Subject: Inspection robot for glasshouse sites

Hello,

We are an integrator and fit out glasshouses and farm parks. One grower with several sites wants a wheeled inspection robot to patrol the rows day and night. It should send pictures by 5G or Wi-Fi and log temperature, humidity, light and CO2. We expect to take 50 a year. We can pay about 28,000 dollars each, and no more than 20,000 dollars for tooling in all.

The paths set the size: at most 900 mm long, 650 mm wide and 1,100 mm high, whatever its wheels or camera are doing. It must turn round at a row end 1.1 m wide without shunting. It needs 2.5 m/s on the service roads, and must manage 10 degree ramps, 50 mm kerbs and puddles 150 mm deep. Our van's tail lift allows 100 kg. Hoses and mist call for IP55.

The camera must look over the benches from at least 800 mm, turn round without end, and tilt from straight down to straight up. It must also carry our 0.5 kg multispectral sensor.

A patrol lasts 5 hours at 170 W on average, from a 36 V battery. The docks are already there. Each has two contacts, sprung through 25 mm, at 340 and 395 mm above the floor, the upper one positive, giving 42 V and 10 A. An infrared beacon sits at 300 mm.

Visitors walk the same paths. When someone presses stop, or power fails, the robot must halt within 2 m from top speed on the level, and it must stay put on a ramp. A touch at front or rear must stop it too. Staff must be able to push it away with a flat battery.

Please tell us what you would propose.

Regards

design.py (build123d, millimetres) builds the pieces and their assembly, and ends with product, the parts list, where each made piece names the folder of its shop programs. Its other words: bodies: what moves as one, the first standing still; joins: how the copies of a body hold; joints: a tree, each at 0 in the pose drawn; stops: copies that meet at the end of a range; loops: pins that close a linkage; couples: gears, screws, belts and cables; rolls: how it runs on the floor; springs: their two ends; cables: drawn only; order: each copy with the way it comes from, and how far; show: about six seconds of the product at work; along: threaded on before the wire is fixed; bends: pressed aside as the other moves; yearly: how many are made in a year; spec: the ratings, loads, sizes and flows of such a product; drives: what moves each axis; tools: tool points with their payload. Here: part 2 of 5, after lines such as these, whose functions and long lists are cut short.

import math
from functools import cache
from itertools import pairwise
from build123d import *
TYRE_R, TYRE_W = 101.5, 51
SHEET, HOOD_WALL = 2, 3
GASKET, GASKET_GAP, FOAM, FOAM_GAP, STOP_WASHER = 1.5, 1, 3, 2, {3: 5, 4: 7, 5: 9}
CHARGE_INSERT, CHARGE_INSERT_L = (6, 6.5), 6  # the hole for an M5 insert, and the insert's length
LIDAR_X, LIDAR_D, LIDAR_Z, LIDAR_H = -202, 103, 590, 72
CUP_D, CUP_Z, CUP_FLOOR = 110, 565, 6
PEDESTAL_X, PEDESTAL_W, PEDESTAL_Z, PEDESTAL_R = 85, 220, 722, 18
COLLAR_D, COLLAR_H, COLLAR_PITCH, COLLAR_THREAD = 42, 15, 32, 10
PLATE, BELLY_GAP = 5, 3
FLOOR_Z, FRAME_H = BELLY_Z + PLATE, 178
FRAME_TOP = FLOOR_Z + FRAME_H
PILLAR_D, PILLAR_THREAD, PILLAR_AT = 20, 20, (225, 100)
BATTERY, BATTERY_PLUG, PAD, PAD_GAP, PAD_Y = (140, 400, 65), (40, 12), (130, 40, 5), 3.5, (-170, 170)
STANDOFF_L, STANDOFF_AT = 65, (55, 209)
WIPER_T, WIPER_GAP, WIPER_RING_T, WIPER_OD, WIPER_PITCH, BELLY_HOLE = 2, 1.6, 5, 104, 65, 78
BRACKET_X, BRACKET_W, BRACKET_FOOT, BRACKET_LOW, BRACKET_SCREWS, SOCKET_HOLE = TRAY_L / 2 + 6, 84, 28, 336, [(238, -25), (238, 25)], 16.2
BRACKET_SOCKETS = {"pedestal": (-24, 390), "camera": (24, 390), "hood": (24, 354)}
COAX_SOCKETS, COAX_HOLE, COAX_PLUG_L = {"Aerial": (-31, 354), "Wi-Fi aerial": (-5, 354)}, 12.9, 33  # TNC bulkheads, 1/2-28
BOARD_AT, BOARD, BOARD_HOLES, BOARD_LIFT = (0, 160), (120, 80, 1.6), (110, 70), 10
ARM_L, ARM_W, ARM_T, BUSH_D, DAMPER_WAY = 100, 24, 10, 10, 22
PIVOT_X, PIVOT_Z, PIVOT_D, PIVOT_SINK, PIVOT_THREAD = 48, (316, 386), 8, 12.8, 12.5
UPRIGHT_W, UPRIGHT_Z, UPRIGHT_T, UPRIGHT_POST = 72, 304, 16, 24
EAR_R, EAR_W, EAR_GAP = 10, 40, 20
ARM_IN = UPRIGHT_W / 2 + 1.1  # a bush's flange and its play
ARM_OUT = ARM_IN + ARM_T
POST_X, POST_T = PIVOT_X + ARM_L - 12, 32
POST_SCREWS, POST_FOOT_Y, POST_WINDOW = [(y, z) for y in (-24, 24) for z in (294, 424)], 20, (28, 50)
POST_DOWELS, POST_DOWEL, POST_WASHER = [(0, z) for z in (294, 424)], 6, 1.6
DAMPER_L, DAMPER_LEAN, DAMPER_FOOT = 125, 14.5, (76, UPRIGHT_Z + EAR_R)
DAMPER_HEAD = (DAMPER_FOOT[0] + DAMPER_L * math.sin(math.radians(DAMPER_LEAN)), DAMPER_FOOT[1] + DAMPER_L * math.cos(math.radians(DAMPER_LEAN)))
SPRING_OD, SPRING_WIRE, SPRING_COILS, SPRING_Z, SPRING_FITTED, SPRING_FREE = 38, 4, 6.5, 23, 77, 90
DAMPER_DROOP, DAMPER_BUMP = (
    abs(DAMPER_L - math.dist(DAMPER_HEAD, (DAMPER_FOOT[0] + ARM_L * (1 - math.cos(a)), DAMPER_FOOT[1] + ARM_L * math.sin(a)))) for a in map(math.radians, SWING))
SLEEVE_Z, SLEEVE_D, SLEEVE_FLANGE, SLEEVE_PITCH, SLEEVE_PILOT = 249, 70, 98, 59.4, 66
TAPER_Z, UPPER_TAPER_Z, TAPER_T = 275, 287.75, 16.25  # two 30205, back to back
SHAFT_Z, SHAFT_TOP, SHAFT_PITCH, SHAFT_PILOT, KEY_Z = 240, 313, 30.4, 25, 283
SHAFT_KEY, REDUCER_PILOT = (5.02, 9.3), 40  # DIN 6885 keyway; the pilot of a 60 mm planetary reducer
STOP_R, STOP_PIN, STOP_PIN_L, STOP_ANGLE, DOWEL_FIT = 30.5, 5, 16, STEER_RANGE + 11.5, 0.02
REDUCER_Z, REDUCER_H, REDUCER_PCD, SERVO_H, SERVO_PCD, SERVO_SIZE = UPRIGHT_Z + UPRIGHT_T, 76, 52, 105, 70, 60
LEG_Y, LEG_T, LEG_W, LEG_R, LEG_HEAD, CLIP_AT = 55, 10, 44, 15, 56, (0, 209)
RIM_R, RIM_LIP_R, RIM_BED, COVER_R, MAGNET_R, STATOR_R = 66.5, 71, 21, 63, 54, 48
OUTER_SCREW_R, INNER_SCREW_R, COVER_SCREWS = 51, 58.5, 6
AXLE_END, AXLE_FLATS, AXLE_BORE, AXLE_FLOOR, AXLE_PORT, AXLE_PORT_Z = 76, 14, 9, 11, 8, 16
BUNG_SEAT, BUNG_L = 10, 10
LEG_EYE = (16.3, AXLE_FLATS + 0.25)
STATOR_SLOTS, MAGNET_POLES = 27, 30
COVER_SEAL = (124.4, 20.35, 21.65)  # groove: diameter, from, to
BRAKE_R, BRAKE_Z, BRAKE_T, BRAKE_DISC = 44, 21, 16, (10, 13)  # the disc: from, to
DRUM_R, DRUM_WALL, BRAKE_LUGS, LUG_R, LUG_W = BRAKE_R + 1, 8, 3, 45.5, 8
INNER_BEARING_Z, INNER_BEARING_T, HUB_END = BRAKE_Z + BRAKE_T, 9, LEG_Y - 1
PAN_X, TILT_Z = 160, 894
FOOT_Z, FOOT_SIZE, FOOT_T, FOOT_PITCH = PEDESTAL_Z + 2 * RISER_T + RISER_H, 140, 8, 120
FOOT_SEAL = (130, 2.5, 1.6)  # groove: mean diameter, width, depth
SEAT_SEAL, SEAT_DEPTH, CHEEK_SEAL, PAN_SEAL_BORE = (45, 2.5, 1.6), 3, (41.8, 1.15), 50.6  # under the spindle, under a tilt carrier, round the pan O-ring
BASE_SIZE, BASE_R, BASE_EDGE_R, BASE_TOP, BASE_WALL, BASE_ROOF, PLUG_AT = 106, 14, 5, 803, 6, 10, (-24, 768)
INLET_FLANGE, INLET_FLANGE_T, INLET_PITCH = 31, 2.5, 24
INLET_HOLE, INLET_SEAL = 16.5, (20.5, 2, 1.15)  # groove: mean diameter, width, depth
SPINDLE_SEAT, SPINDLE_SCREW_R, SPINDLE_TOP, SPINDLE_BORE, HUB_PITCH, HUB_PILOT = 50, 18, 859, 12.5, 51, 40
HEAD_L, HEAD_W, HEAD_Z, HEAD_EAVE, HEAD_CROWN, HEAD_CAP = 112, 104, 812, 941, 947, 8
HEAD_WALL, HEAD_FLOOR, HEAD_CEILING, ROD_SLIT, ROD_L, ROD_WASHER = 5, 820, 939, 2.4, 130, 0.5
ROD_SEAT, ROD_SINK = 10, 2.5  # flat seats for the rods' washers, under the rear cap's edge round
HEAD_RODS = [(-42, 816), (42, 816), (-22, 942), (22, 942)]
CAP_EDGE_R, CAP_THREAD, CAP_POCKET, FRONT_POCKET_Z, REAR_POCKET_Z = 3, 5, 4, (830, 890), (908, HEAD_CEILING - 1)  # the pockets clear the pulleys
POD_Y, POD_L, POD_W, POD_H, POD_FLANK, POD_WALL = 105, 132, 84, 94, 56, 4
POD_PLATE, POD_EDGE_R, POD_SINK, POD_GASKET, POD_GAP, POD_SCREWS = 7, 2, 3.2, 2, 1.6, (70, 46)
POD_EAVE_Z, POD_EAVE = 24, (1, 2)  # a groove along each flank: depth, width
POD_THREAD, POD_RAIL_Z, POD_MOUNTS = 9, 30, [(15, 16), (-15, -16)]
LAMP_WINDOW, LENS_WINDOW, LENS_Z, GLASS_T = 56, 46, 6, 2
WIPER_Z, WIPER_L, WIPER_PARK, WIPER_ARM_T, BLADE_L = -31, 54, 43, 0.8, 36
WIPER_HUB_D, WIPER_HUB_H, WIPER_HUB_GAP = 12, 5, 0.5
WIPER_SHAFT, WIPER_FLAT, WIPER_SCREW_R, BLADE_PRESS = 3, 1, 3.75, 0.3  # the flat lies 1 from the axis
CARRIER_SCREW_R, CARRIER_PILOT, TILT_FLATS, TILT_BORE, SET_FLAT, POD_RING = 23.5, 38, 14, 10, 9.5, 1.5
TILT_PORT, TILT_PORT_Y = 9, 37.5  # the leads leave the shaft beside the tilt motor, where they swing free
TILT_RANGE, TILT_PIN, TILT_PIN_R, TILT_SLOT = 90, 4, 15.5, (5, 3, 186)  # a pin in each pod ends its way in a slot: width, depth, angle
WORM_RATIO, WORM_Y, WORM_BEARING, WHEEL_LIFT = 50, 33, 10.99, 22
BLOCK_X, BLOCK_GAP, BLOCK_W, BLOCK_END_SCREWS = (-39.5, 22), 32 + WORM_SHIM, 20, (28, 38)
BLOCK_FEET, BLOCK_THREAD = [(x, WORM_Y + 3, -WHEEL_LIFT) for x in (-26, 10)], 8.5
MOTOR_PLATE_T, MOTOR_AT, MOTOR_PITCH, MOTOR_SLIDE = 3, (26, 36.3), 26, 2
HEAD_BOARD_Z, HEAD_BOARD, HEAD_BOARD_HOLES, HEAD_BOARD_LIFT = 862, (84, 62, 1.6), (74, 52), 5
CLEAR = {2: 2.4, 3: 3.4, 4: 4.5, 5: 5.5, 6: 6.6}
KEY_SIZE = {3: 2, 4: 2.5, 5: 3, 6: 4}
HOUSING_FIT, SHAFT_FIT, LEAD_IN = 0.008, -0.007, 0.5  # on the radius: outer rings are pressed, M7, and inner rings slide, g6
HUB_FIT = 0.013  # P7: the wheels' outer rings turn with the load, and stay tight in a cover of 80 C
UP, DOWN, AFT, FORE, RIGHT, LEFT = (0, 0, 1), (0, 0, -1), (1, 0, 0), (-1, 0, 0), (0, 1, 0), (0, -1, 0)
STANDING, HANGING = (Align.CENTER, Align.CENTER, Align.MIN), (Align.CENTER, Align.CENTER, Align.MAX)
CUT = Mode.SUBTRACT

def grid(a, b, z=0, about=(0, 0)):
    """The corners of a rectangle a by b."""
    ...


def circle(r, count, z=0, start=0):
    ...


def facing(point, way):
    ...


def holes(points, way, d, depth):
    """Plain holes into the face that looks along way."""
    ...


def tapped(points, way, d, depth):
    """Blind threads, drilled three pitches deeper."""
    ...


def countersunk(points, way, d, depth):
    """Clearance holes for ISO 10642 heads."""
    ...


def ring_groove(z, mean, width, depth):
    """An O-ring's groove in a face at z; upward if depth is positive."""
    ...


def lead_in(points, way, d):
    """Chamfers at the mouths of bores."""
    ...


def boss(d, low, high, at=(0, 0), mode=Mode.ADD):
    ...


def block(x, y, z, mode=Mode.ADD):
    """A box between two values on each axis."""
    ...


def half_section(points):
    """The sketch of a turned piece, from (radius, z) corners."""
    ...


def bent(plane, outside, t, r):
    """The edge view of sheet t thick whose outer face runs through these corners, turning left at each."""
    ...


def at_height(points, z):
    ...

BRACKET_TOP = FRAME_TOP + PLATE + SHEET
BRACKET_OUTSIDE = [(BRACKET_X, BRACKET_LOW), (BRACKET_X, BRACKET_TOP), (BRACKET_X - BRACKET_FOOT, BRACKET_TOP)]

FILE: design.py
@cache
def make_plug_bracket():
    with BuildPart() as bracket:
        extrude(bent(Plane.XZ, BRACKET_OUTSIDE, SHEET, SHEET), amount=BRACKET_W / 2, both=True)
        holes([(BRACKET_X, *at) for at in BRACKET_SOCKETS.values()], AFT, SOCKET_HOLE, SHEET)
        holes([(BRACKET_X, *at) for at in COAX_SOCKETS.values()], AFT, COAX_HOLE, SHEET)
        holes(at_height(BRACKET_SCREWS, BRACKET_TOP), UP, CLEAR[4], SHEET)
    return bracket.part


@cache
def make_battery_pad():
    with BuildPart() as pad:
        with BuildSketch():
            RectangleRounded(*PAD[:2], 6)
        extrude(amount=PAD[2])
    return pad.part


def pillar_section(length):
    return [(0, 0), (PILLAR_D / 2, 0, 0.5), (PILLAR_D / 2, length, 0.5), (0, length)]


def pillar(length):
    with BuildPart() as bar:
        revolve(half_section(pillar_section(length)), Axis.Z)
        tapped([(0, 0, 0)], DOWN, 6, PILLAR_THREAD)
        tapped([(0, 0, length)], UP, 6, PILLAR_THREAD)
    return bar.part


MAST_L = PEDESTAL_Z - SHEET - FRAME_TOP - PLATE
LIDAR_POST_L = LIDAR_Z - CUP_FLOOR - FRAME_TOP - PLATE


@cache
def make_tray_pillar():
    return pillar(FRAME_H)


@cache
def make_camera_mast():
    return pillar(MAST_L)


@cache
def make_lidar_post():
    return pillar(LIDAR_POST_L)


def wiper_ring(bore, screw, thickness):
    with BuildPart() as ring:
        with BuildSketch():
            Circle(WIPER_OD / 2)
            Circle(bore / 2, mode=CUT)
            with GridLocations(WIPER_PITCH, WIPER_PITCH, 2, 2):
                Circle(screw / 2, mode=CUT)
        extrude(amount=thickness)
    return ring.part


@cache
def make_belly_wiper():
    return wiper_ring(SLEEVE_D - 2.4, STOP_WASHER[4], WIPER_T)  # its lip follows the sleeve, which swings 1.1 aside


@cache
def make_wiper_ring():
    return wiper_ring(BELLY_HOLE + 2, CLEAR[4], WIPER_RING_T)



def damper_pin_holes(x, z):
    """One ear is bored for the pin's shoulder, the other tapped."""
    holes([(x, -EAR_W / 2, z)], LEFT, PIVOT_D, EAR_W / 2)
    holes([(x, EAR_W / 2, z)], RIGHT, 6, EAR_W / 2)


def pivot_holes(x):
    for j in (-1, 1):
        points = [(x, j * UPRIGHT_W / 2, z) for z in PIVOT_Z]
        tapped(points, (0, j, 0), 6, PIVOT_SINK + PIVOT_THREAD)
        holes(points, (0, j, 0), PIVOT_D, PIVOT_SINK)
        lead_in(points, (0, j, 0), PIVOT_D)


UPRIGHT_FRONT, UPRIGHT_BACK, UPRIGHT_TOP = PIVOT_X - UPRIGHT_POST / 2, PIVOT_X + UPRIGHT_POST / 2, PIVOT_Z[1] + 12


@cache
def make_upright():
    with BuildPart() as upright:
        with BuildSketch(Plane.XY.offset(UPRIGHT_Z)) as plan:
            with Locations(((UPRIGHT_BACK - UPRIGHT_W / 2) / 2, 0)):
                Rectangle(UPRIGHT_BACK + UPRIGHT_W / 2, UPRIGHT_W)
            with Locations(*[(UPRIGHT_BACK, j * (EAR_W + EAR_GAP) / 4) for j in (-1, 1)]):
                Rectangle(DAMPER_FOOT[0] + EAR_R - UPRIGHT_BACK, (EAR_W - EAR_GAP) / 2, align=(Align.MIN, Align.CENTER))
            fillet([v for v in plan.vertices() if abs(v.X - UPRIGHT_BACK) < 0.1 and abs(v.Y) < EAR_W / 2 + 1], 5.5)
        extrude(amount=2 * EAR_R)
        block((-UPRIGHT_W / 2, UPRIGHT_FRONT), (-UPRIGHT_W / 2, UPRIGHT_W / 2), (REDUCER_Z, UPRIGHT_TOP), CUT)
        block((UPRIGHT_FRONT, UPRIGHT_BACK), (-UPRIGHT_W / 2, UPRIGHT_W / 2), (REDUCER_Z, UPRIGHT_TOP))
        damper_pin_holes(*DAMPER_FOOT)
        pivot_holes(PIVOT_X)
        holes([(0, 0, UPRIGHT_Z)], DOWN, REDUCER_PILOT, UPRIGHT_T)
        holes([(0, 0, UPRIGHT_Z)], DOWN, SLEEVE_PILOT, 2.5)
        lead_in([(0, 0, UPRIGHT_Z)], DOWN, SLEEVE_PILOT)
        lead_in([(0, 0, REDUCER_Z)], UP, REDUCER_PILOT)
        holes(circle(REDUCER_PCD / 2, 4, UPRIGHT_Z), DOWN, CLEAR[5], UPRIGHT_T)
        holes(circle(REDUCER_PCD / 2, 4, UPRIGHT_Z), DOWN, 9, 8)
        holes(grid(SLEEVE_PITCH, SLEEVE_PITCH, UPRIGHT_Z), DOWN, 6, UPRIGHT_T + 1)
    return upright.part


POST_EAR_X = round(DAMPER_HEAD[0] - EAR_R)


@cache
def make_pivot_post():
    with BuildPart() as post:
        block((POST_X, POST_X + POST_T), (-UPRIGHT_W / 2, UPRIGHT_W / 2), (FLOOR_Z, FRAME_TOP))
        for y in (-EAR_W / 2, EAR_GAP / 2):
            block((POST_EAR_X, POST_X), (y, y + (EAR_W - EAR_GAP) / 2), (FRAME_TOP - 2 * EAR_R, FRAME_TOP))
        damper_pin_holes(*DAMPER_HEAD)
        with BuildSketch(Plane.YZ.offset(POST_X)):
            with Locations((0, sum(PIVOT_Z) / 2)):
                RectangleRounded(*POST_WINDOW, 9)
        extrude(amount=POST_T, mode=CUT)
        pivot_holes(PIVOT_X + ARM_L)
        tapped([(POST_X + POST_T, y, z) for y, z in POST_SCREWS], AFT, 6, 17)
        holes([(POST_X + POST_T, y, z) for y, z in POST_DOWELS], AFT, POST_DOWEL - DOWEL_FIT, 2 * POST_DOWEL)
        tapped([(POST_X + POST_T / 2, y, FLOOR_Z) for y in (-POST_FOOT_Y, POST_FOOT_Y)], DOWN, 6, 13)
    return post.part


ARM_WEB = POST_X - 4 - PIVOT_X - ARM_L / 2  # the web's back, from the arm's middle


def damper_fork():
    """The arm's opening round upright and damper; it narrows where the legs are bent most."""
    neck = UPRIGHT_POST / 2 + 3 - ARM_L / 2
    with BuildSketch() as fork:
        with BuildLine():
            Polyline((0, -DAMPER_WAY), (neck, -ARM_IN), (-0.8 * ARM_L, -ARM_IN), (-0.8 * ARM_L, ARM_IN), (neck, ARM_IN), (0, DAMPER_WAY))
            ThreePointArc((0, DAMPER_WAY), (DAMPER_WAY, 0), (0, -DAMPER_WAY))
        make_face()
        fillet([v for v in fork.vertices() if v.X < -1], 10)
    return fork.sketch


def post_fork(r):
    with BuildSketch() as fork:
        with Locations((ARM_WEB, 0)):
            RectangleRounded(ARM_L / 2, 2 * ARM_IN, r, align=(Align.MIN, Align.CENTER))
    return fork.sketch


@cache
def make_suspension_arm():  # one piece like an H, so that its web carries the wheel's side load
    with BuildPart() as arm:
        with BuildSketch(Plane.XZ):
            SlotCenterToCenter(ARM_L, ARM_W)
            with GridLocations(ARM_L, 0, 2, 1):
                Circle(BUSH_D / 2, mode=CUT)
        extrude(amount=ARM_OUT, both=True)
        for fork in (damper_fork(), post_fork(4)):
            extrude(fork, amount=ARM_W, both=True, mode=CUT)
        for j in (-1, 1):
            lead_in([(x, j * ARM_OUT, 0) for x in (-ARM_L / 2, ARM_L / 2)], (0, j, 0), BUSH_D)
    return arm.part


@cache
def make_damper_spring():
    with BuildPart() as spring:
        boss(SPRING_OD, 0, SPRING_FITTED)
        boss(SPRING_OD - 2 * SPRING_WIRE, 0, SPRING_FITTED, mode=CUT)
    return spring.part


TAPER_SEAT, TAPER_SHOULDER = 52 / 2 - HOUSING_FIT, 22
SLEEVE_SECTION = [
    (TAPER_SEAT, SLEEVE_Z, 0.8), (SLEEVE_D / 2, SLEEVE_Z, 1), (SLEEVE_D / 2, UPRIGHT_Z - 8), (SLEEVE_FLANGE / 2, UPRIGHT_Z - 8, 0.5),
    (SLEEVE_FLANGE / 2, UPRIGHT_Z, 0.5), (SLEEVE_PILOT / 2 - 0.02, UPRIGHT_Z), (SLEEVE_PILOT / 2 - 0.02, UPRIGHT_Z + 2, 0.5), (TAPER_SEAT, UPRIGHT_Z + 2, 0.8),
    (TAPER_SEAT, UPPER_TAPER_Z), (TAPER_SHOULDER, UPPER_TAPER_Z), (TAPER_SHOULDER, TAPER_Z), (TAPER_SEAT, TAPER_Z)]
STOP_PINS = [(j * STOP_R * math.sin(math.radians(STOP_ANGLE)), STOP_R * math.cos(math.radians(STOP_ANGLE)), SLEEVE_Z) for j in (-1, 1)]


@cache
def make_bearing_sleeve():
    with BuildPart() as sleeve:
        revolve(half_section(SLEEVE_SECTION), Axis.Z)
        holes(grid(SLEEVE_PITCH, SLEEVE_PITCH, UPRIGHT_Z), UP, CLEAR[6], 8)
        holes(STOP_PINS, DOWN, STOP_PIN - DOWEL_FIT, 10)
    return sleeve.part


JOURNAL, JOURNAL_Z, SEAL_LAND = 25 / 2 + SHAFT_FIT, (TAPER_Z - TAPER_T, SHAFT_TOP - 11), 35 / 2
STEERING_SHAFT_SECTION = [
    (9.5, SHAFT_Z - 6, 0.5), (SHAFT_PILOT / 2 - 0.02, SHAFT_Z - 6, 0.5), (SHAFT_PILOT / 2 - 0.02, SHAFT_Z), (27.5, SHAFT_Z, 0.5), (27.5, SHAFT_Z + 8, 0.5),
    (SEAL_LAND, SHAFT_Z + 8), (SEAL_LAND, JOURNAL_Z[0], 1), (JOURNAL, JOURNAL_Z[0]), (JOURNAL, JOURNAL_Z[1]), (12.5, JOURNAL_Z[1] + 1), (12.5, SHAFT_TOP, 1),
    (7.01, SHAFT_TOP, 0.5), (7.01, KEY_Z), (9.5, KEY_Z)]


@cache
def make_steering_shaft():
    with BuildPart() as shaft:
        revolve(half_section(STEERING_SHAFT_SECTION), Axis.Z)  # M25 x 1.5 at the top
        block((0, SHAFT_KEY[1]), (-SHAFT_KEY[0] / 2, SHAFT_KEY[0] / 2), (KEY_Z, SHAFT_TOP), CUT)
        holes(grid(SHAFT_PITCH, SHAFT_PITCH, SHAFT_Z), DOWN, 6, 8)
    return shaft.part


LEG_OUTSIDE = [(LEG_Y + LEG_T, TYRE_R - LEG_W / 2), (LEG_Y + LEG_T, SHAFT_Z), (-LEG_HEAD / 2, SHAFT_Z)]


def flatted(d, across):
    """A round hole with two flats."""
    with BuildSketch() as sketch:
        Circle(d / 2)
        Rectangle(across, d, mode=Mode.INTERSECT)
    return sketch.sketch


def dropout():
    """The leg's eye, open toward +y, so that the wheel drops out with its lead."""
    with BuildSketch() as sketch:
        add(flatted(*LEG_EYE))
        Rectangle(LEG_EYE[1], LEG_W, align=(Align.CENTER, Align.MIN))
    return sketch.sketch


@cache
def make_leg():
    with BuildPart() as leg:
        extrude(bent(Plane.YZ, [(LEG_Y + LEG_T, TYRE_R), LEG_OUTSIDE[1], (0, SHAFT_Z)], LEG_T, LEG_R), amount=LEG_W / 2, both=True)
        boss(LEG_HEAD, SHAFT_Z - LEG_T, SHAFT_Z)
        eye = Plane((0, LEG_Y, TYRE_R), x_dir=AFT, z_dir=RIGHT)
        with BuildSketch(eye):
            Circle(LEG_W / 2)
        extrude(amount=LEG_T)
        extrude(eye * dropout(), amount=LEG_T, mode=CUT)
        holes([(0, 0, SHAFT_Z)], UP, SHAFT_PILOT, LEG_T)
        lead_in([(0, 0, SHAFT_Z)], UP, SHAFT_PILOT)
        holes(grid(SHAFT_PITCH, SHAFT_PITCH, SHAFT_Z), UP, CLEAR[6], LEG_T)
        holes([(0, STOP_R, SHAFT_Z)], UP, STOP_PIN - DOWEL_FIT, LEG_T)
        holes([(CLIP_AT[0], LEG_Y + LEG_T, CLIP_AT[1])], RIGHT, 4, LEG_T)
    return leg.part


# ======== Hub wheel

RIM_SECTION = [
    (46, -19, 0.5), (COVER_R, -19), (COVER_R, -24, 0.4), (RIM_LIP_R, -24, 0.8), (RIM_LIP_R, -RIM_BED), (RIM_R, -RIM_BED), (RIM_R, RIM_BED),
    (RIM_LIP_R, RIM_BED), (RIM_LIP_R, 24, 0.8), (COVER_R, 24, 0.4), (COVER_R, 19), (MAGNET_R + 0.03, 19, 0.5), (MAGNET_R + 0.03, -11), (46, -11)]
OUTER_SEAT, INNER_SEAT, SEAL_SEAT = 32 / 2 - HUB_FIT, 37 / 2 - HUB_FIT, 32 / 2 - HOUSING_FIT  # bearings 6002 and 6904 and the lip seal
OUTER_JOURNAL, INNER_JOURNAL, STATOR_SEAT = 15 / 2 + SHAFT_FIT, 20 / 2 + SHAFT_FIT, 22.04 / 2
OUTER_SHOULDER = -12.8  # leaves the wheel 0.2 of end float
COVER_GROOVE = [(COVER_R - 0.02, COVER_SEAL[1]), (COVER_SEAL[0] / 2, COVER_SEAL[1]), (COVER_SEAL[0] / 2, COVER_SEAL[2]), (COVER_R - 0.02, COVER_SEAL[2])]
OUTER_COVER_SECTION = [
    (0, -27), (9, -27), (9, -28), (15, -28), (17, -26), (45, -26), (47, -23), (COVER_R - 0.02, -23, 0.5), *[(r, -z) for r, z in COVER_GROOVE[::-1]], (COVER_R - 0.02, -19, 0.5),
    (21, -19), (21, -13, 0.4), (OUTER_SEAT, -13, 0.4), (OUTER_SEAT, -22), (13, -22), (13, -24), (0, -24)]
DRUM_END, INNER_SHOULDER = INNER_BEARING_Z + 5, INNER_BEARING_Z + INNER_BEARING_T
INNER_COVER_SECTION = [
    (INNER_SEAT, INNER_BEARING_Z, 0.4), (DRUM_R, INNER_BEARING_Z), (DRUM_R, 24), (50, 19), (COVER_R - 0.02, 19, 0.5), *COVER_GROOVE, (COVER_R - 0.02, 23, 0.5),
    (DRUM_R + DRUM_WALL, 23), (DRUM_R + DRUM_WALL, DRUM_END, 3), (26, DRUM_END), (23, DRUM_END + 3), (23, HUB_END, 1),
    (SEAL_SEAT, HUB_END, 0.5), (SEAL_SEAT, INNER_SHOULDER), (INNER_SEAT, INNER_SHOULDER)]
AXLE_SECTION = [
    (0, -22), (OUTER_JOURNAL, -22, 0.5), (OUTER_JOURNAL, OUTER_SHOULDER), (10, OUTER_SHOULDER, 0.3), (10, -9), (STATOR_SEAT, -8), (STATOR_SEAT, 10), (13, 10, 0.3), (13, BRAKE_Z, 0.3),
    (INNER_JOURNAL, BRAKE_Z), (INNER_JOURNAL, LEG_Y, 0.5), (8, LEG_Y), (8, AXLE_END, 1),
    (BUNG_SEAT / 2, AXLE_END, 0.5), (BUNG_SEAT / 2, AXLE_END - BUNG_L), (AXLE_BORE / 2, AXLE_END - BUNG_L), (AXLE_BORE / 2, AXLE_FLOOR), (0, AXLE_FLOOR)]
STATOR_KEY = (6, 14, 1, 7.5)  # DIN 6885 for the 22 seat: width, length, middle along the axle, floor from the axis
KEY_SHIFTS = [(0, 0, 0), (-1, 0, 27.5)]  # the same key holds the brake on the 20 seat


@cache
def make_rim():
    with BuildPart() as rim:
        revolve(half_section(RIM_SECTION), Axis.Z)
        holes(circle(OUTER_SCREW_R, COVER_SCREWS, -19, 30), DOWN, 4, 8)
        tapped(circle(INNER_SCREW_R, COVER_SCREWS, 19), UP, 4, 10)
    return rim.part


@cache
def make_outer_cover():
    with BuildPart() as cover:
        revolve(half_section(OUTER_COVER_SECTION), Axis.Z)
        holes(circle(OUTER_SCREW_R, COVER_SCREWS, -19, 30), UP, CLEAR[4], 4)
    return cover.part


def brake_lugs(z, play=0):
    with BuildSketch(Plane.XY.offset(z)) as sketch:
        with PolarLocations(LUG_R - LUG_W / 2, BRAKE_LUGS):
            SlotCenterToCenter(LUG_W, LUG_W - play)
    return sketch.sketch


@cache
def make_inner_cover():
    with BuildPart() as cover:
        revolve(half_section(INNER_COVER_SECTION), Axis.Z)
        extrude(brake_lugs(19), amount=INNER_BEARING_Z - 20, mode=CUT)
        holes(circle(INNER_SCREW_R, COVER_SCREWS, 19), DOWN, CLEAR[4], 4)
    return cover.part


def key_outline(tight=0):
    width, length, middle, floor = STATOR_KEY
    with BuildSketch(Plane((floor, 0, middle), x_dir=UP, z_dir=AFT)) as sketch:
        SlotOverall(length, width + tight)
    return sketch.sketch


@cache
def make_axle():
    with BuildPart() as axle:
        revolve(half_section(AXLE_SECTION), Axis.Z)  # M16 x 1.5 at the inboard end
        for x in (-AXLE_FLATS / 2 - 4, AXLE_FLATS / 2):
            block((x, x + 4), (-8, 8), (LEG_Y, AXLE_END), CUT)
        for shift in KEY_SHIFTS:
            extrude(Pos(shift) * key_outline(), amount=6, mode=CUT)
        holes([(13, 0, AXLE_PORT_Z)], AFT, AXLE_PORT, 13)  # the cable's way to the stator
    return axle.part


# ======== Pan and tilt camera

INLET_SCREWS = [(-BASE_SIZE / 2, y, z) for y, z, _ in grid(INLET_PITCH, INLET_PITCH, about=PLUG_AT)]


@cache
def make_camera_base():
    with BuildPart() as base:
        with BuildSketch(Plane.XY.offset(FOOT_Z)):
            RectangleRounded(FOOT_SIZE, FOOT_SIZE, 10)
        extrude(amount=FOOT_T)
        with BuildSketch(Plane.XY.offset(FOOT_Z)):
            RectangleRounded(BASE_SIZE, BASE_SIZE, BASE_R)
        extrude(amount=BASE_TOP - FOOT_Z)
        fillet(base.edges().group_by(Axis.Z)[-1], BASE_EDGE_R)
        with BuildSketch(Plane.XY.offset(FOOT_Z)):
            RectangleRounded(BASE_SIZE - 2 * BASE_WALL, BASE_SIZE - 2 * BASE_WALL, 11)
        extrude(amount=BASE_TOP - BASE_ROOF - FOOT_Z, mode=CUT)
        add(ring_groove(FOOT_Z, *FOOT_SEAL), mode=CUT)
        holes(grid(FOOT_PITCH, FOOT_PITCH, FOOT_Z), DOWN, CLEAR[6], FOOT_T)
        holes([(0, 0, BASE_TOP)], UP, SPINDLE_SEAT, SEAT_DEPTH)  # locates the spindle
        add(ring_groove(BASE_TOP - SEAT_DEPTH - SEAT_SEAL[2], *SEAT_SEAL), mode=CUT)
        lead_in([(0, 0, BASE_TOP)], UP, SPINDLE_SEAT)
        holes([(0, 0, BASE_TOP)], UP, 16, BASE_ROOF)
        holes(circle(SPINDLE_SCREW_R, 4, BASE_TOP), UP, CLEAR[4], BASE_ROOF)
        holes([(-BASE_SIZE / 2, *PLUG_AT)], FORE, INLET_HOLE, BASE_WALL)
        holes(INLET_SCREWS, FORE, 3, BASE_WALL + 1)
        holes([(BASE_SIZE / 2, 0, PLUG_AT[1])], AFT, 16, BASE_WALL)  # M16 x 1 for the vent
    return base.part


PAN_WHEEL_Z = HEAD_FLOOR + WHEEL_LIFT
PAN_BEARINGS = (809, 822)
SPINDLE_SEAL = (47, 804.8, 807.3)  # groove: diameter, from, to
SPINDLE_CLIP = (19, PAN_WHEEL_Z + 13, PAN_WHEEL_Z + 14.3)  # DIN 471, 20 x 1.2
SPINDLE_R, PAN_JOURNAL, SLIM_SEAT = SPINDLE_SEAT / 2 - 0.08, 10 + SHAFT_FIT, 32 / 2 - HOUSING_FIT  # bearings 6804

SPINDLE_SECTION = [
    (SPINDLE_BORE / 2, BASE_TOP - SEAT_DEPTH, 0.5), (SPINDLE_R, BASE_TOP - SEAT_DEPTH, 0.5), (SPINDLE_R, SPINDLE_SEAL[1]), (SPINDLE_SEAL[0] / 2, SPINDLE_SEAL[1]), (SPINDLE_SEAL[0] / 2, SPINDLE_SEAL[2]),
    (SPINDLE_R, SPINDLE_SEAL[2]), (SPINDLE_R, 808.3), (11.75, 808.3), (11.75, PAN_BEARINGS[0]), (PAN_JOURNAL, PAN_BEARINGS[0]),
    (PAN_JOURNAL, SPINDLE_CLIP[1]), (SPINDLE_CLIP[0] / 2, SPINDLE_CLIP[1]), (SPINDLE_CLIP[0] / 2, SPINDLE_CLIP[2]), (PAN_JOURNAL, SPINDLE_CLIP[2]),
    (PAN_JOURNAL, SPINDLE_TOP, 0.5), (SPINDLE_BORE / 2, SPINDLE_TOP, 0.3)]
PAN_HUB_SECTION = [
    (PAN_SEAL_BORE / 2, BASE_TOP + 1, 0.4), (46, BASE_TOP + 1, 0.5), (46, HEAD_Z, 0.5), (HUB_PILOT / 2 - 0.02, HEAD_Z), (HUB_PILOT / 2 - 0.02, 831, 0.5), (SLIM_SEAT, 831, 0.4),
    (SLIM_SEAT, PAN_BEARINGS[1]), (14, PAN_BEARINGS[1]), (14, PAN_BEARINGS[0] + 7), (SLIM_SEAT, PAN_BEARINGS[0] + 7), (SLIM_SEAT, PAN_BEARINGS[0], 0.4), (PAN_SEAL_BORE / 2, PAN_BEARINGS[0])]


@cache
def make_pan_spindle():
    with BuildPart() as spindle:
        revolve(half_section(SPINDLE_SECTION), Axis.Z)
        holes(circle(SPINDLE_SCREW_R, 4, BASE_TOP - SEAT_DEPTH), DOWN, 4, 9)
        block((SET_FLAT, 11), (-5, 5), (PAN_WHEEL_Z + 6, PAN_WHEEL_Z + 12), CUT)  # flat for the wheel's set screw
    return spindle.part


@cache
def make_pan_hub():
    with BuildPart() as hub:
        revolve(half_section(PAN_HUB_SECTION), Axis.Z)
        countersunk(grid(HUB_PITCH, HUB_PITCH, BASE_TOP + 1), DOWN, 4, 8)
    return hub.part


def head_outline():
    y = HEAD_W / 2
    with BuildSketch() as outline:
        with BuildLine():
            Polyline((-y, HEAD_EAVE), (-y, HEAD_Z), (y, HEAD_Z), (y, HEAD_EAVE))
            ThreePointArc((y, HEAD_EAVE), (0, HEAD_CROWN), (-y, HEAD_EAVE))
        make_face()
        fillet(outline.vertices(), 6)
    return outline.sketch


def head_section(gasket=False):
    """The extrusion, whose ports for the tie rods open into its hollow, or its gasket, which closes round them."""
    ceiling = HEAD_CEILING - 1 if gasket else HEAD_CEILING
    with BuildSketch() as section:
        add(head_outline())
        with Locations((0, (HEAD_FLOOR + ceiling) / 2)):
            RectangleRounded(HEAD_W - 2 * HEAD_WALL, ceiling - HEAD_FLOOR, 1, mode=CUT)
        for y, z in HEAD_RODS:
            with Locations((y, z)):
                Circle((STOP_WASHER if gasket else CLEAR)[3] / 2, mode=CUT)
                if not gasket:
                    Rectangle(ROD_SLIT, 2 * HEAD_WALL, align=(Align.CENTER, Align.MIN if z < TILT_Z else Align.MAX), mode=CUT)
    return section.sketch


PAN_DRIVE = Pos(0, 0, PAN_WHEEL_Z)
TILT_DRIVE = Plane((0, WHEEL_LIFT + HEAD_WALL - HEAD_W / 2, TILT_Z), x_dir=FORE, z_dir=RIGHT).location
CARRIER_PLACES = [Plane((0, j * HEAD_W / 2, TILT_Z), x_dir=DOWN, z_dir=(0, j, 0)).location for j in (-1, 1)]


def placed(frame, points):
    return [tuple((frame * Pos(p)).position) for p in points]


PAN_FEET = at_height(BLOCK_FEET, HEAD_Z)
TILT_FEET = [(x, -HEAD_W / 2, z) for x, _, z in placed(TILT_DRIVE, BLOCK_FEET)]


@cache
def make_head_body():
    with BuildPart() as head:
        extrude(Plane.YZ * head_section(), amount=HEAD_L / 2, both=True)
        holes([(0, 0, HEAD_Z)], DOWN, HUB_PILOT, HEAD_FLOOR - HEAD_Z)
        lead_in([(0, 0, HEAD_Z)], DOWN, HUB_PILOT)
        holes(grid(HUB_PITCH, HUB_PITCH, HEAD_Z), DOWN, 4, HEAD_FLOOR - HEAD_Z)
        countersunk(PAN_FEET, DOWN, 4, HEAD_FLOOR - HEAD_Z)
        countersunk(TILT_FEET, LEFT, 4, HEAD_WALL)
        for place, way in zip(CARRIER_PLACES, (LEFT, RIGHT)):
            holes([place.position], way, CARRIER_PILOT, HEAD_WALL)
            holes([place.position], way, *CHEEK_SEAL)
            lead_in(placed(place, [(0, 0, -CHEEK_SEAL[1])]), way, CARRIER_PILOT)
            holes(placed(place, circle(CARRIER_SCREW_R, 3)), way, 3, HEAD_WALL)
    return head.part


@cache
def make_head_gasket():  # soft closed-cell EPDM, which the caps squeeze evenly between their tie rods
    with BuildPart() as gasket:
        extrude(head_section(gasket=True), amount=GASKET)
    return gasket.part


def head_cap(pocket):
    with BuildPart() as cap:
        extrude(head_outline(), amount=HEAD_CAP)
        fillet(cap.edges().group_by(Axis.Z)[-1], CAP_EDGE_R)
        with BuildSketch():
            with Locations((0, sum(pocket) / 2)):
                RectangleRounded(HEAD_W - 2 * HEAD_WALL, pocket[1] - pocket[0], 6.5)
        extrude(amount=CAP_POCKET, mode=CUT)
    return cap.part


@cache
def make_front_cap():
    with BuildPart() as cap:
        add(head_cap(FRONT_POCKET_Z))
        tapped(at_height(HEAD_RODS, 0), DOWN, 3, CAP_THREAD)
    return cap.part


HEAD_POSTS = grid(*HEAD_BOARD_HOLES, about=(0, HEAD_BOARD_Z))
ROD_SEATS = [((y, z), (y, z + math.copysign(ROD_SEAT, z - TILT_Z))) for y, z in HEAD_RODS]  # each runs out through the cap's edge, and so holds no rain


@cache
def make_rear_cap():
    with BuildPart() as cap:
        add(head_cap(REAR_POCKET_Z))
        holes(at_height(HEAD_RODS, 0), DOWN, CLEAR[3], HEAD_CAP)
        with BuildSketch(Plane.XY.offset(HEAD_CAP)):
            for rod, outside in ROD_SEATS:
                SlotCenterPoint(outside, rod, ROD_SEAT)
        extrude(amount=-ROD_SINK, mode=CUT)
        tapped(HEAD_POSTS, DOWN, 3, CAP_THREAD)
    return cap.part


CARRIER_SEAL = (23.3, 5, 7.6)  # groove: diameter, from, to
CARRIER_SECTION = [
    (SLIM_SEAT, -HEAD_WALL, 0.4), (CARRIER_PILOT / 2 - 0.02, -HEAD_WALL, 0.5), (CARRIER_PILOT / 2 - 0.02, 0), (28, 0, 0.3), (28, 10, 0.5), (10.15, 10, 0.3), (10.15, CARRIER_SEAL[2]), (CARRIER_SEAL[0] / 2, CARRIER_SEAL[2]),
    (CARRIER_SEAL[0] / 2, CARRIER_SEAL[1]), (10.15, CARRIER_SEAL[1]), (10.15, 3), (14, 3), (14, 2), (SLIM_SEAT, 2)]
POD_IN = POD_Y - POD_W / 2
TILT_CLIP = (19, HEAD_W / 2 - HEAD_WALL - 1.35, HEAD_W / 2 - HEAD_WALL - 0.05)  # DIN 471, 20 x 1.2
TILT_R, TILT_SHOULDER = 10 + SHAFT_FIT, POD_IN - POD_RING
TILT_HALF = [(TILT_R, TILT_CLIP[1]), (TILT_CLIP[0] / 2, TILT_CLIP[1]), (TILT_CLIP[0] / 2, TILT_CLIP[2]), (TILT_R, TILT_CLIP[2]), (TILT_R, TILT_SHOULDER, 0.3), (8, TILT_SHOULDER),
             (8, POD_IN + 10, 0.7), (TILT_BORE / 2, POD_IN + 10, 0.5)]
TILT_SHAFT_SECTION = [(p[0], -p[1], *p[2:]) for p in TILT_HALF[::-1]] + TILT_HALF
TILT_SET_Y = TILT_DRIVE.position.Y + 9


@cache
def make_tilt_carrier():
    with BuildPart() as carrier:
        revolve(half_section(CARRIER_SECTION), Axis.Z)
        countersunk(circle(CARRIER_SCREW_R, 3, 10), UP, 3, 10)
        width, depth, angle = TILT_SLOT
        with BuildSketch(Plane.XY.offset(10)):
            with BuildLine(mode=Mode.PRIVATE) as way:
                CenterArc((0, 0), TILT_PIN_R, -angle / 2, angle)
            SlotArc(way.edge(), width)
        extrude(amount=-depth, mode=CUT)
    return carrier.part


@cache
def make_tilt_shaft():
    with BuildPart() as shaft:
        revolve(half_section(TILT_SHAFT_SECTION), Axis.Z)  # M16 x 1 at both ends
        for x in (-TILT_FLATS / 2 - 4, TILT_FLATS / 2):
            for span in ((-POD_IN - 10, -TILT_SHOULDER), (TILT_SHOULDER, POD_IN + 10)):
                block((x, x + 4), (-8, 8), span, CUT)
        block((SET_FLAT, 11), (-5, 5), (TILT_SET_Y - 3, TILT_SET_Y + 3), CUT)  # flat for the wheel's set screw
        holes([(10, 0, TILT_PORT_Y)], AFT, TILT_PORT, 10)  # the leads' way in
    return shaft.part


BLOCK_END_Z, PLATE_FACE = -WHEEL_LIFT + 8, BLOCK_X[0] - MOTOR_PLATE_T


@cache
def make_worm_block():
    with BuildPart() as bracket:
        block(BLOCK_X, (WORM_Y - BLOCK_W / 2, WORM_Y + BLOCK_W / 2), (-WHEEL_LIFT, 10))
        block((-BLOCK_GAP / 2, BLOCK_GAP / 2), (0, 2 * WORM_Y), (-10, 10), CUT)
        holes([(BLOCK_X[1], WORM_Y, 0)], AFT, WORM_BEARING, BLOCK_X[1] - BLOCK_X[0])
        tapped(BLOCK_FEET, DOWN, 4, BLOCK_THREAD)
        tapped([(BLOCK_X[0], y, BLOCK_END_Z) for y in BLOCK_END_SCREWS], FORE, 3, 6)
    return bracket.part


@cache
def make_motor_plate():
    with BuildPart() as plate:
        with BuildSketch():
            with Locations((MOTOR_AT[0], (MOTOR_AT[1] - WHEEL_LIFT + 19) / 2)):
                RectangleRounded(35, MOTOR_AT[1] + WHEEL_LIFT + 16, 2)
            with Locations((MOTOR_AT[0], MOTOR_AT[1] - MOTOR_SLIDE / 4)):  # the motor slides to tension the belt
                SlotCenterToCenter(MOTOR_SLIDE, 22.5, rotation=90, mode=CUT)  # NEMA 14 pilot
                with GridLocations(MOTOR_PITCH, MOTOR_PITCH, 2, 2):
                    SlotCenterToCenter(MOTOR_SLIDE, CLEAR[3], rotation=90, mode=CUT)
            with Locations((WORM_Y, 0)):
                Circle(4, mode=CUT)
            with Locations(*[(y, BLOCK_END_Z) for y in BLOCK_END_SCREWS]):
                Circle(CLEAR[3] / 2, mode=CUT)
        extrude(amount=MOTOR_PLATE_T)
    return plate.part


WORM_SHAFT_SECTION = [(0, -59), (2.5, -59, 0.4), (2.5, 21, 0.4), (0, 21)]


@cache
def make_worm_shaft():
    with BuildPart() as shaft:
        revolve(half_section(WORM_SHAFT_SECTION), Axis.Z)
    return shaft.part


def pod_outline(inset=0):
    x, y, top = POD_W / 2, POD_FLANK / 2, POD_H / 2
    with BuildSketch() as outline:
        with BuildLine():
            ThreePointArc((x, y), (0, top), (-x, y))
            Line((-x, y), (-x, -y))
            ThreePointArc((-x, -y), (0, -top), (x, -y))
            Line((x, -y), (x, y))
        make_face()
        fillet(outline.vertices(), 10)
        if inset:
            offset(amount=-inset)
    return outline.sketch


def pod_section(gasket=False):
    with BuildSketch() as hollow:
        add(pod_outline(POD_WALL))
        with GridLocations(POD_SCREWS[0] + 4, POD_SCREWS[1] + 10, 2, 2):
            RectangleRounded(14, 20, 4, mode=CUT)
        if not gasket:
            with GridLocations(2 * POD_MOUNTS[0][1], 0, 2, 1):  # rails that the camera or the lamp stands on
                with Locations((0, -POD_RAIL_Z - 10)):
                    Rectangle(8, 20, mode=CUT)
            with GridLocations(POD_W, 0, 2, 1):
                with Locations((0, POD_EAVE_Z)):
                    Rectangle(2 * POD_EAVE[0], POD_EAVE[1])
    return pod_outline() - hollow.sketch


@cache
def make_pod_body():
    with BuildPart() as pod:
        extrude(Plane.YZ * pod_section(), amount=POD_L / 2, both=True)
        extrude(Plane((0, -POD_W / 2, 0), x_dir=AFT, z_dir=RIGHT) * flatted(16.2, TILT_FLATS + 0.1), amount=POD_WALL, mode=CUT)
        holes([(0, -POD_W / 2, -TILT_PIN_R)], LEFT, TILT_PIN - DOWEL_FIT, POD_WALL)
        holes(at_height(POD_MOUNTS, -POD_H / 2), DOWN, CLEAR[3], POD_H / 2 - POD_RAIL_Z)
        holes(at_height(POD_MOUNTS, -POD_H / 2), DOWN, 6, 7)
        for i in (-1, 1):
            tapped([(i * POD_L / 2, y, z) for y, z, _ in grid(*POD_SCREWS)], (i, 0, 0), 3, POD_THREAD)
    return pod.part


@cache
def make_pod_gasket():
    with BuildPart() as gasket:
        extrude(pod_section(gasket=True), amount=POD_GASKET)
        holes(grid(*POD_SCREWS), DOWN, STOP_WASHER[3], POD_GASKET)
    return gasket.part


def pod_plate(window=0, rise=0):
    with BuildPart() as plate:
        extrude(pod_outline(), amount=POD_PLATE)
        fillet(plate.edges().group_by(Axis.Z)[-1], POD_EDGE_R)
        holes(grid(*POD_SCREWS, POD_PLATE), UP, CLEAR[3], POD_PLATE)
        holes(grid(*POD_SCREWS, POD_PLATE), UP, 6, POD_SINK)
        if window:
            holes([(0, rise, POD_PLATE)], UP, window + 0.2, GLASS_T)
            holes([(0, rise, POD_PLATE)], UP, window - 4, POD_PLATE)
    return plate.part


@cache
def make_pod_back():
    return pod_plate()


@cache
def make_lamp_face():
    return pod_plate(LAMP_WINDOW)


@cache
def make_camera_face():
    with BuildPart() as plate:
        add(pod_plate(LENS_WINDOW, LENS_Z))
        holes([(0, WIPER_Z, POD_PLATE)], UP, 8, POD_PLATE)  # M8 x 0.75 for the wiper motor's nose
    return plate.part


WIPER_HUB_SECTION = [(WIPER_SHAFT / 2, 0, LEAD_IN), (WIPER_HUB_D / 2, 0, 0.3), (WIPER_HUB_D / 2, WIPER_HUB_H, 0.3), (WIPER_SHAFT / 2, WIPER_HUB_H)]
WIPER_SCREWS, WIPER_LIFT = circle(WIPER_SCREW_R, 2, start=90), WIPER_HUB_GAP + WIPER_HUB_H


@cache
def make_wiper_hub():
    with BuildPart() as hub:
        revolve(half_section(WIPER_HUB_SECTION), Axis.Z)
        holes([(WIPER_HUB_D / 2, 0, WIPER_HUB_H / 2)], AFT, 3, WIPER_HUB_D / 2 - WIPER_FLAT / 2)  # M3 for the set screw on the shaft's flat
        holes(WIPER_SCREWS, DOWN, 2, WIPER_HUB_H)  # M2 for the arm
    return hub.part


@cache
def make_wiper_arm():  # a leaf that presses the blade on with 1 N
    with BuildPart() as arm:
        with BuildSketch():
            Circle(WIPER_HUB_D / 2)
            with Locations((0, WIPER_L / 2)):
                SlotCenterToCenter(WIPER_L, 4, rotation=90)
            Circle(WIPER_SHAFT / 2 + 0.1, mode=CUT)
            with Locations(*WIPER_SCREWS):
                Circle(CLEAR[2] / 2, mode=CUT)
        extrude(amount=WIPER_ARM_T)
    return arm.part


def bare_board(size, pitch):
    with BuildPart() as board:
        with BuildSketch():
            Rectangle(*size[:2])
            with GridLocations(*pitch, 2, 2):
                Circle(1.6, mode=CUT)
        extrude(amount=size[2])
    return board.part


@cache
def make_controller_board():
    return bare_board(BOARD, BOARD_HOLES)


@cache
def make_head_board():
    return bare_board(HEAD_BOARD, HEAD_BOARD_HOLES)



def hexagon(across, low, high, at=(0, 0), mode=Mode.ADD):
    with BuildSketch(Plane.XY.offset(low)) as sketch:
        with Locations(at):
            RegularPolygon(across / 2, 6, major_radius=False)
    extrude(sketch.sketch, amount=high - low, mode=mode)


@cache
def make_ring(bore, outside, width):
    with BuildPart() as ring:
        boss(outside, 0, width)
        boss(bore, 0, width, mode=CUT)
    return ring.part


@cache
def make_cap_screw(d, length):  # ISO 4762
    with BuildPart() as screw:
        boss(d, -length, 0)
        boss({2: 3.8, 3: 5.5, 4: 7, 5: 8.5, 6: 10}[d], 0, d)
        hexagon(d - 1 if d > 3 else d - 0.5, 0.45 * d, d, mode=CUT)
    return screw.part


@cache
def make_button_screw(d, length):  # ISO 7380
    r, h = {3: 2.85, 4: 3.8, 5: 4.75, 6: 5.25}[d], 0.55 * d
    with BuildPart() as screw:
        revolve(half_section([(0, -length), (d / 2, -length), (d / 2, 0), (r, 0), (r, 0.15 * h), (0.85 * r, 0.55 * h), (0.48 * r, h), (0, h)]), Axis.Z)
        hexagon(KEY_SIZE[d], 0.3 * h, h, mode=CUT)
    return screw.part


@cache
def make_flat_screw(d, length):  # ISO 10642
    with BuildPart() as screw:
        revolve(half_section([(0, -length), (d / 2, -length), (d / 2, -0.62 * d), (1.12 * d, 0), (0, 0)]), Axis.Z)
        hexagon(KEY_SIZE[d], -0.4 * d, 0, mode=CUT)
    return screw.part


@cache
def make_set_screw(d, length):  # ISO 4026
    with BuildPart() as screw:
        boss(d, -length, 0)
        hexagon(d / 2, -2, 0, mode=CUT)
    return screw.part


@cache
def make_tapping_screw():
    with BuildPart() as screw:
        boss(3.9, -13, 0)
        boss(7.5, 0, 2.8)
    return screw.part


@cache
def make_shoulder_screw(length):  # ISO 7379, 8 with M6
    with BuildPart() as screw:
        revolve(half_section([(0, -11), (3, -11), (3, -2.6), (2.3, -2.6), (2.3, 0), (3.99, 0), (3.99, length), (6.5, length), (6.5, length + 5.5, 0.5), (0, length + 5.5)]), Axis.Z)
        hexagon(4, length + 2, length + 5.5, mode=CUT)
    return screw.part


@cache
def make_nut(d, across, height):
    with BuildPart() as nut:
        hexagon(across, 0, height)
        boss(d, 0, height, mode=CUT)
    return nut.part


@cache
def make_lock_nut(d, across, height, collar):  # ISO 10511
    with BuildPart() as nut:
        hexagon(across, 0, height)
        boss(across - 0.4, height, height + collar)
        boss(d, 0, height + collar, mode=CUT)
    return nut.part


@cache
def make_insert():
    with BuildPart() as insert:
        boss(CHARGE_INSERT[0], -CHARGE_INSERT_L, 0)
        boss(5, -CHARGE_INSERT_L, 0, mode=CUT)
    return insert.part


@cache
def make_lidar_screw():  # 1/4-20 x 1/2
    with BuildPart() as screw:
        boss(6.35, -12.7, 0)
        boss(9.5, 0, 6.35)
        hexagon(4.76, 3, 6.35, mode=CUT)
    return screw.part


@cache
def make_magnet():
    with BuildPart() as magnet:
        boss(3, 0, 1)
    return magnet.part


@cache
def make_clinch_nut(d, body, shank):
    with BuildPart() as nut:
        boss(body, 0, 2)
        boss(shank, -0.9, 0)
        boss(d, -0.9, 2, mode=CUT)
    return nut.part


@cache
def make_rivet_nut():
    with BuildPart() as nut:
        boss(9, 0, 0.8)
        boss(6, -10, 0)
        boss(4, -10, 0.8, mode=CUT)
    return nut.part


@cache
def make_board_standoff(length):  # M3, male and female
    with BuildPart() as post:
        hexagon(5.5, 0, length)
        boss(3, -4, 0)
        boss(3, max(length - 6, 0.8), length, mode=CUT)
    return post.part


@cache
def make_shelf_standoff():
    with BuildPart() as post:
        hexagon(10, 0, STANDOFF_L)
        boss(5, 0, 14, mode=CUT)
        boss(5, STANDOFF_L - 14, STANDOFF_L, mode=CUT)
    return post.part


@cache
def make_dowel(d, length):
    with BuildPart() as pin:
        revolve(half_section([(0, 0), (d / 2, 0, d / 10), (d / 2, length, d / 10), (0, length)]), Axis.Z)
    return pin.part


@cache
def make_stator_key():
    with BuildPart() as key:
        extrude(key_outline(tight=0.02), amount=6)
    return key.part


@cache
def make_circlip(bore, outside, width):
    with BuildPart() as clip:
        add(make_ring(bore, outside, width))
        block((0, outside), (-bore / 9, bore / 9), (0, width), CUT)
    return clip.part


@cache
def make_tie_rod():
    with BuildPart() as rod:
        boss(3, -ROD_L, 0)
    return rod.part


@cache
def make_ring_terminal():
    with BuildPart() as terminal:
        boss(8.5, 0, 0.8)
        block((0, 9), (-1.7, 1.7), (0, 0.8))
        with Locations(facing((8, 0, 2.3), AFT)):
            Cylinder(2.3, 10, align=STANDING)
        holes([(18, 0, 2.3)], AFT, 3.6, 8)
        boss(4.3, 0, 0.8, mode=CUT)
    return terminal.part


@cache
def make_cable_tie():
    with BuildPart() as tie:
        add(make_ring(8, 10.4, 3.6))
        block((4, 9), (-2.5, 2.5), (-1, 4.6))
        block((9, 38), (-0.6, 0.6), (0, 3.6))
    return tie.part


@cache
def make_o_ring(bore, cord):
    with BuildPart() as ring:
        Torus((bore + cord) / 2, cord / 2)
    return ring.part


def make_inner_ring(bore, outside, width):
    return make_ring(bore, bore + 0.32 * (outside - bore), width)


def make_outer_ring(bore, outside, width):
    return make_ring(bore + 0.32 * (outside - bore) + 0.6, outside, width)


BALL_R, RACE_WALL = 2.4, 2.75  # of a 6002 and a 6904, which have one section


@cache
def make_hub_inner_ring(bore, outside):
    with BuildPart() as ring:
        add(make_inner_ring(bore, outside, INNER_BEARING_T))
        with Locations((0, 0, INNER_BEARING_T / 2)):
            Torus((bore + outside) / 4, BALL_R)
    return ring.part


@cache
def make_hub_outer_ring(bore, outside):
    with BuildPart() as ring:
        add(make_ring(outside - 2 * RACE_WALL, outside, INNER_BEARING_T))
        with Locations((0, 0, INNER_BEARING_T / 2)):
            Torus((bore + outside) / 4, BALL_R + 0.02, mode=CUT)
    return ring.part


@cache
def make_flanged_outer_ring():  # F685
    with BuildPart() as ring:
        boss(11, -4, 0)
        boss(12.5, 0, 1)
        boss(7.4, -4, 1, mode=CUT)
    return ring.part


@cache
def make_taper_cup():  # 30205, its back on z = 0
    with BuildPart() as ring:
        revolve(half_section([(20.5, 0), (26, 0, 1), (26, 13), (23.7, 13)]), Axis.Z)
    return ring.part


@cache
def make_taper_cone():  # 30205, with rollers and cage
    with BuildPart() as ring:
        revolve(half_section([(12.5, 1.25), (16.5, 1.25), (16.5, 2.5), (21, 2.5), (23.6, 13), (23.6, 14), (19, 14), (19, TAPER_T), (12.5, TAPER_T, 1)]), Axis.Z)
    return ring.part


@cache
def make_shaft_seal(d, outside):  # DIN 3760 AS, its air side on z = 0
    r, out = d / 2, outside / 2
    with BuildPart() as seal:
        revolve(half_section([(r, 0.3), (r + 1.5, 0), (out, 0, 0.5), (out, 7, 0.5), (out - 2.2, 7), (out - 2.2, 2), (r + 2.4, 2), (r + 2.4, 6.6), (r + 1.5, 6.6), (r, 5), (r + 1.3, 1.8), (r, 0.8)]), Axis.Z)
    return seal.part


@cache
def make_bearing_nut():  # KM5
    with BuildPart() as nut:
        revolve(half_section([(12.5, 0), (16, 0), (19, 1.7), (19, 7, 0.5), (12.5, 7)]), Axis.Z)
        with PolarLocations(19, 4):
            Box(4, 5, 14, mode=CUT)
    return nut.part


@cache
def make_bush():
    with BuildPart() as bush:
        revolve(half_section([(4.02, -4.5), (BUSH_D / 2, -4.5, 0.5), (BUSH_D / 2, 0), (7.5, 0), (7.5, 1), (4.02, 1)]), Axis.Z)
    return bush.part


@cache
def make_hole_plug():
    with BuildPart() as plug:
        boss(22, -1.5, 0)
        boss(19.5, 0, 7)
        boss(14, 0, 7, mode=CUT)
    return plug.part


@cache
def make_port_sleeve():
    return make_ring(6.6, TILT_PORT + 0.3, 5)


@cache
def make_gland():
    with BuildPart() as gland:
        hexagon(19, 0, 5.5)
        revolve(half_section([(0, -10), (8, -10), (8, 9), (9.5, 9), (9.5, 18), (6, 23), (0, 23)]), Axis.Z)
        boss(7.2, -10, 23, mode=CUT)
    return gland.part


@cache
def make_grommet(hole, wall, bore):
    r = hole / 2
    with BuildPart() as grommet:
        revolve(half_section([(bore / 2, -wall - 1.2), (r + 1, -wall - 1.2), (r + 1, -wall), (r, -wall), (r, 0), (r + 4, 0), (r + 3, 2.5), (bore / 2, 2.5)]), Axis.Z)
    return grommet.part


def clip_eye(d):
    """Where a P-clip holds a cable of that diameter: beside its screw, and above its seat."""
    return d / 2 + 9, d / 2 + 1.5


@cache
def make_p_clip(d):
    beside, above = clip_eye(d)
    with BuildPart() as clip:
        with Locations((-beside, 0, above)):
            Cylinder(above, 10, rotation=(90, 0, 0))
        block((-beside, 5), (-5, 5), (0, 2))
        with Locations((-beside, 0, above)):
            Cylinder(d / 2 + 0.1, 10, rotation=(90, 0, 0), mode=CUT)
        boss(4.3, 0, 2, mode=CUT)
    return clip.part


@cache
def make_mast_collar():
    with BuildPart() as collar:
        boss(COLLAR_D, -COLLAR_H, 0)
        boss(PILLAR_D + 0.04, -COLLAR_H, 0, mode=CUT)
        holes([(-COLLAR_D / 2, 0, -COLLAR_H / 2)], FORE, 6, COLLAR_D / 2)
        holes(circle(COLLAR_PITCH / 2, 2, start=90), UP, 4, COLLAR_THREAD)
    return collar.part


def damper_eye(z):
    with Locations((0, 0, z)):
        Cylinder(8.5, EAR_GAP - 0.4, rotation=(90, 0, 0))
        Cylinder(PIVOT_D / 2 + 0.02, EAR_GAP, rotation=(90, 0, 0), mode=CUT)


PISTON_Z = 72


@cache
def make_damper_body():
    low, high = PISTON_Z - DAMPER_DROOP, PISTON_Z + 8 + DAMPER_BUMP
    with BuildPart() as body:
        revolve(half_section([(5.05, low - 12), (13, low - 12, 1), (13, 88), (14, 88), (14, 112, 1), (6, 112), (6, DAMPER_L - 6), (0, DAMPER_L - 6),
                              (0, high), (10.05, high), (10.05, low), (5.05, low)]), Axis.Z)
        damper_eye(DAMPER_L)
    return body.part


@cache
def make_damper_rod():
    with BuildPart() as rod:
        revolve(half_section([(0, 6), (6, 6), (6, SPRING_Z - 4), (SPRING_OD / 2, SPRING_Z - 2), (SPRING_OD / 2, SPRING_Z), (14, SPRING_Z), (14, SPRING_Z + 3), (5, SPRING_Z + 3),
                              (5, PISTON_Z), (10, PISTON_Z), (10, PISTON_Z + 8), (0, PISTON_Z + 8)]), Axis.Z)
        damper_eye(0)
    return rod.part


def square_flange(low, high, side=SERVO_SIZE, corner=5):
    with BuildSketch(Plane.XY.offset(low)) as sketch:
        Rectangle(side, side)
        chamfer(sketch.vertices(), corner)
    extrude(sketch.sketch, amount=high - low)


REDUCER_THREADS, SERVO_SCREWS = circle(REDUCER_PCD / 2, 4), circle(SERVO_PCD / 2, 4, start=45)


@cache
def make_reducer_case():
    with BuildPart() as case:
        boss(39.97, -3, 0)
        boss(SERVO_SIZE, 0, REDUCER_H - 24)
        square_flange(REDUCER_H - 24, REDUCER_H, corner=2)
        boss(17.2, -3, 20, mode=CUT)
        boss(30.4, 20, REDUCER_H - 5.8, mode=CUT)
        boss(22, 20, REDUCER_H, mode=CUT)
        boss(50, REDUCER_H - 4, REDUCER_H, mode=CUT)
        holes(REDUCER_THREADS, DOWN, 5, 10)
        holes(at_height(SERVO_SCREWS, REDUCER_H), UP, 5, 12)
    return case.part


@cache
def make_reducer_output():
    with BuildPart() as output:
        boss(14, -35, -5)
        block((4, 9), (-2.5, 2.5), (-32, -10))
        boss(17, -5, 20.2)
        boss(30, 20.2, 34)
    return output.part


@cache
def make_reducer_input():
    with BuildPart() as sun:
        boss(30, 34.5, REDUCER_H - 6)
        boss(14, REDUCER_H - 31, REDUCER_H, mode=CUT)
        block((0, 9.3), (-2.5, 2.5), (REDUCER_H - 31, REDUCER_H), CUT)
    return sun.part


@cache
def make_servo_case():
    with BuildPart() as case:
        boss(49.97, -3, 0)
        square_flange(0, 7, corner=2)
        square_flange(7, SERVO_H, corner=8)
        holes(at_height(SERVO_SCREWS, SERVO_H), UP, 10.5, SERVO_H - 7)
        holes(at_height(SERVO_SCREWS, 7), UP, CLEAR[5], 7)
        block((29, 42), (-16, 16), (72, 98))  # power and CAN sockets
        boss(14.2, -3, 10, mode=CUT)
        boss(30.6, 10, 62, mode=CUT)
    return case.part


@cache
def make_servo_rotor():
    with BuildPart() as rotor:
        boss(14, -30, 10.3)
        block((4, 9), (-2.5, 2.5), (-28, -8))
        boss(30, 10.3, 61.7)
    return rotor.part


@cache
def make_stator_core():
    with BuildPart() as core:
        with BuildSketch(Plane.XY.offset(-10)):
            Circle(STATOR_R)
            Circle(STATOR_R - 2.5, mode=CUT)
            with PolarLocations(STATOR_R, STATOR_SLOTS, 180 / STATOR_SLOTS):
                Rectangle(6, 2, mode=CUT)
            with PolarLocations(39, STATOR_SLOTS):
                Rectangle(15, 4)
            Circle(33)
            Circle(28, mode=CUT)
        extrude(amount=26)
        boss(58, -2, 3)
        holes(circle(23, 4, 3, 45), UP, 8, 5)
        boss(34, -8, 10)
        boss(22, -8, 10, mode=CUT)
        block((0, 13.8), (-3.02, 3.02), (-8, 10), CUT)
    return core.part


@cache
def make_stator_winding():
    with BuildPart() as winding:
        with BuildSketch(Plane.YZ.offset(33.5), mode=Mode.PRIVATE) as coil:
            with Locations((0, 3)):
                RectangleRounded(7.4, 33, 3.2)
                Rectangle(4, 26, mode=CUT)
        with PolarLocations(0, STATOR_SLOTS):
            add(extrude(coil.sketch, amount=11, mode=Mode.PRIVATE))
        boss(70, 17.5, 20.5)  # star point and phase leads
        boss(64, 17.5, 20.5, mode=CUT)
    return winding.part


@cache
def make_magnet_ring():
    with BuildPart() as ring:
        with BuildSketch():
            Circle(MAGNET_R)
            Circle(STATOR_R + 0.5, mode=CUT)
            with PolarLocations(STATOR_R + 1, MAGNET_POLES):
                Rectangle(4, 1.2, mode=CUT)
        extrude(amount=28)
    return ring.part


@cache
def make_encoder_head():
    with BuildPart() as head:
        block((-5, 5), (22, 26), (-12.8, -2))  # a millimetre outside the cover's boss
    return head.part


@cache
def make_brake_body():  # coil, springs, armature and counterplate
    low, high = BRAKE_DISC
    with BuildPart() as body:
        revolve(half_section([(10, 0, 0.5), (BRAKE_R, 0, 1), (BRAKE_R, low - 0.1), (24, low - 0.1), (24, high + 0.1), (BRAKE_R, high + 0.1), (BRAKE_R, BRAKE_T - 1, 0.5),
                              (12.7, BRAKE_T - 1), (12.7, BRAKE_T), (10, BRAKE_T)]), Axis.Z)
        block((0, 12.8), (-3.02, 3.02), (0, BRAKE_T), CUT)
    return body.part


@cache
def make_brake_disc():
    low, high = BRAKE_DISC
    with BuildPart() as disc:
        boss(2 * BRAKE_R, low, high)
        extrude(brake_lugs(low, play=0.1), amount=high - low)
        boss(50, low, high, mode=CUT)
    return disc.part
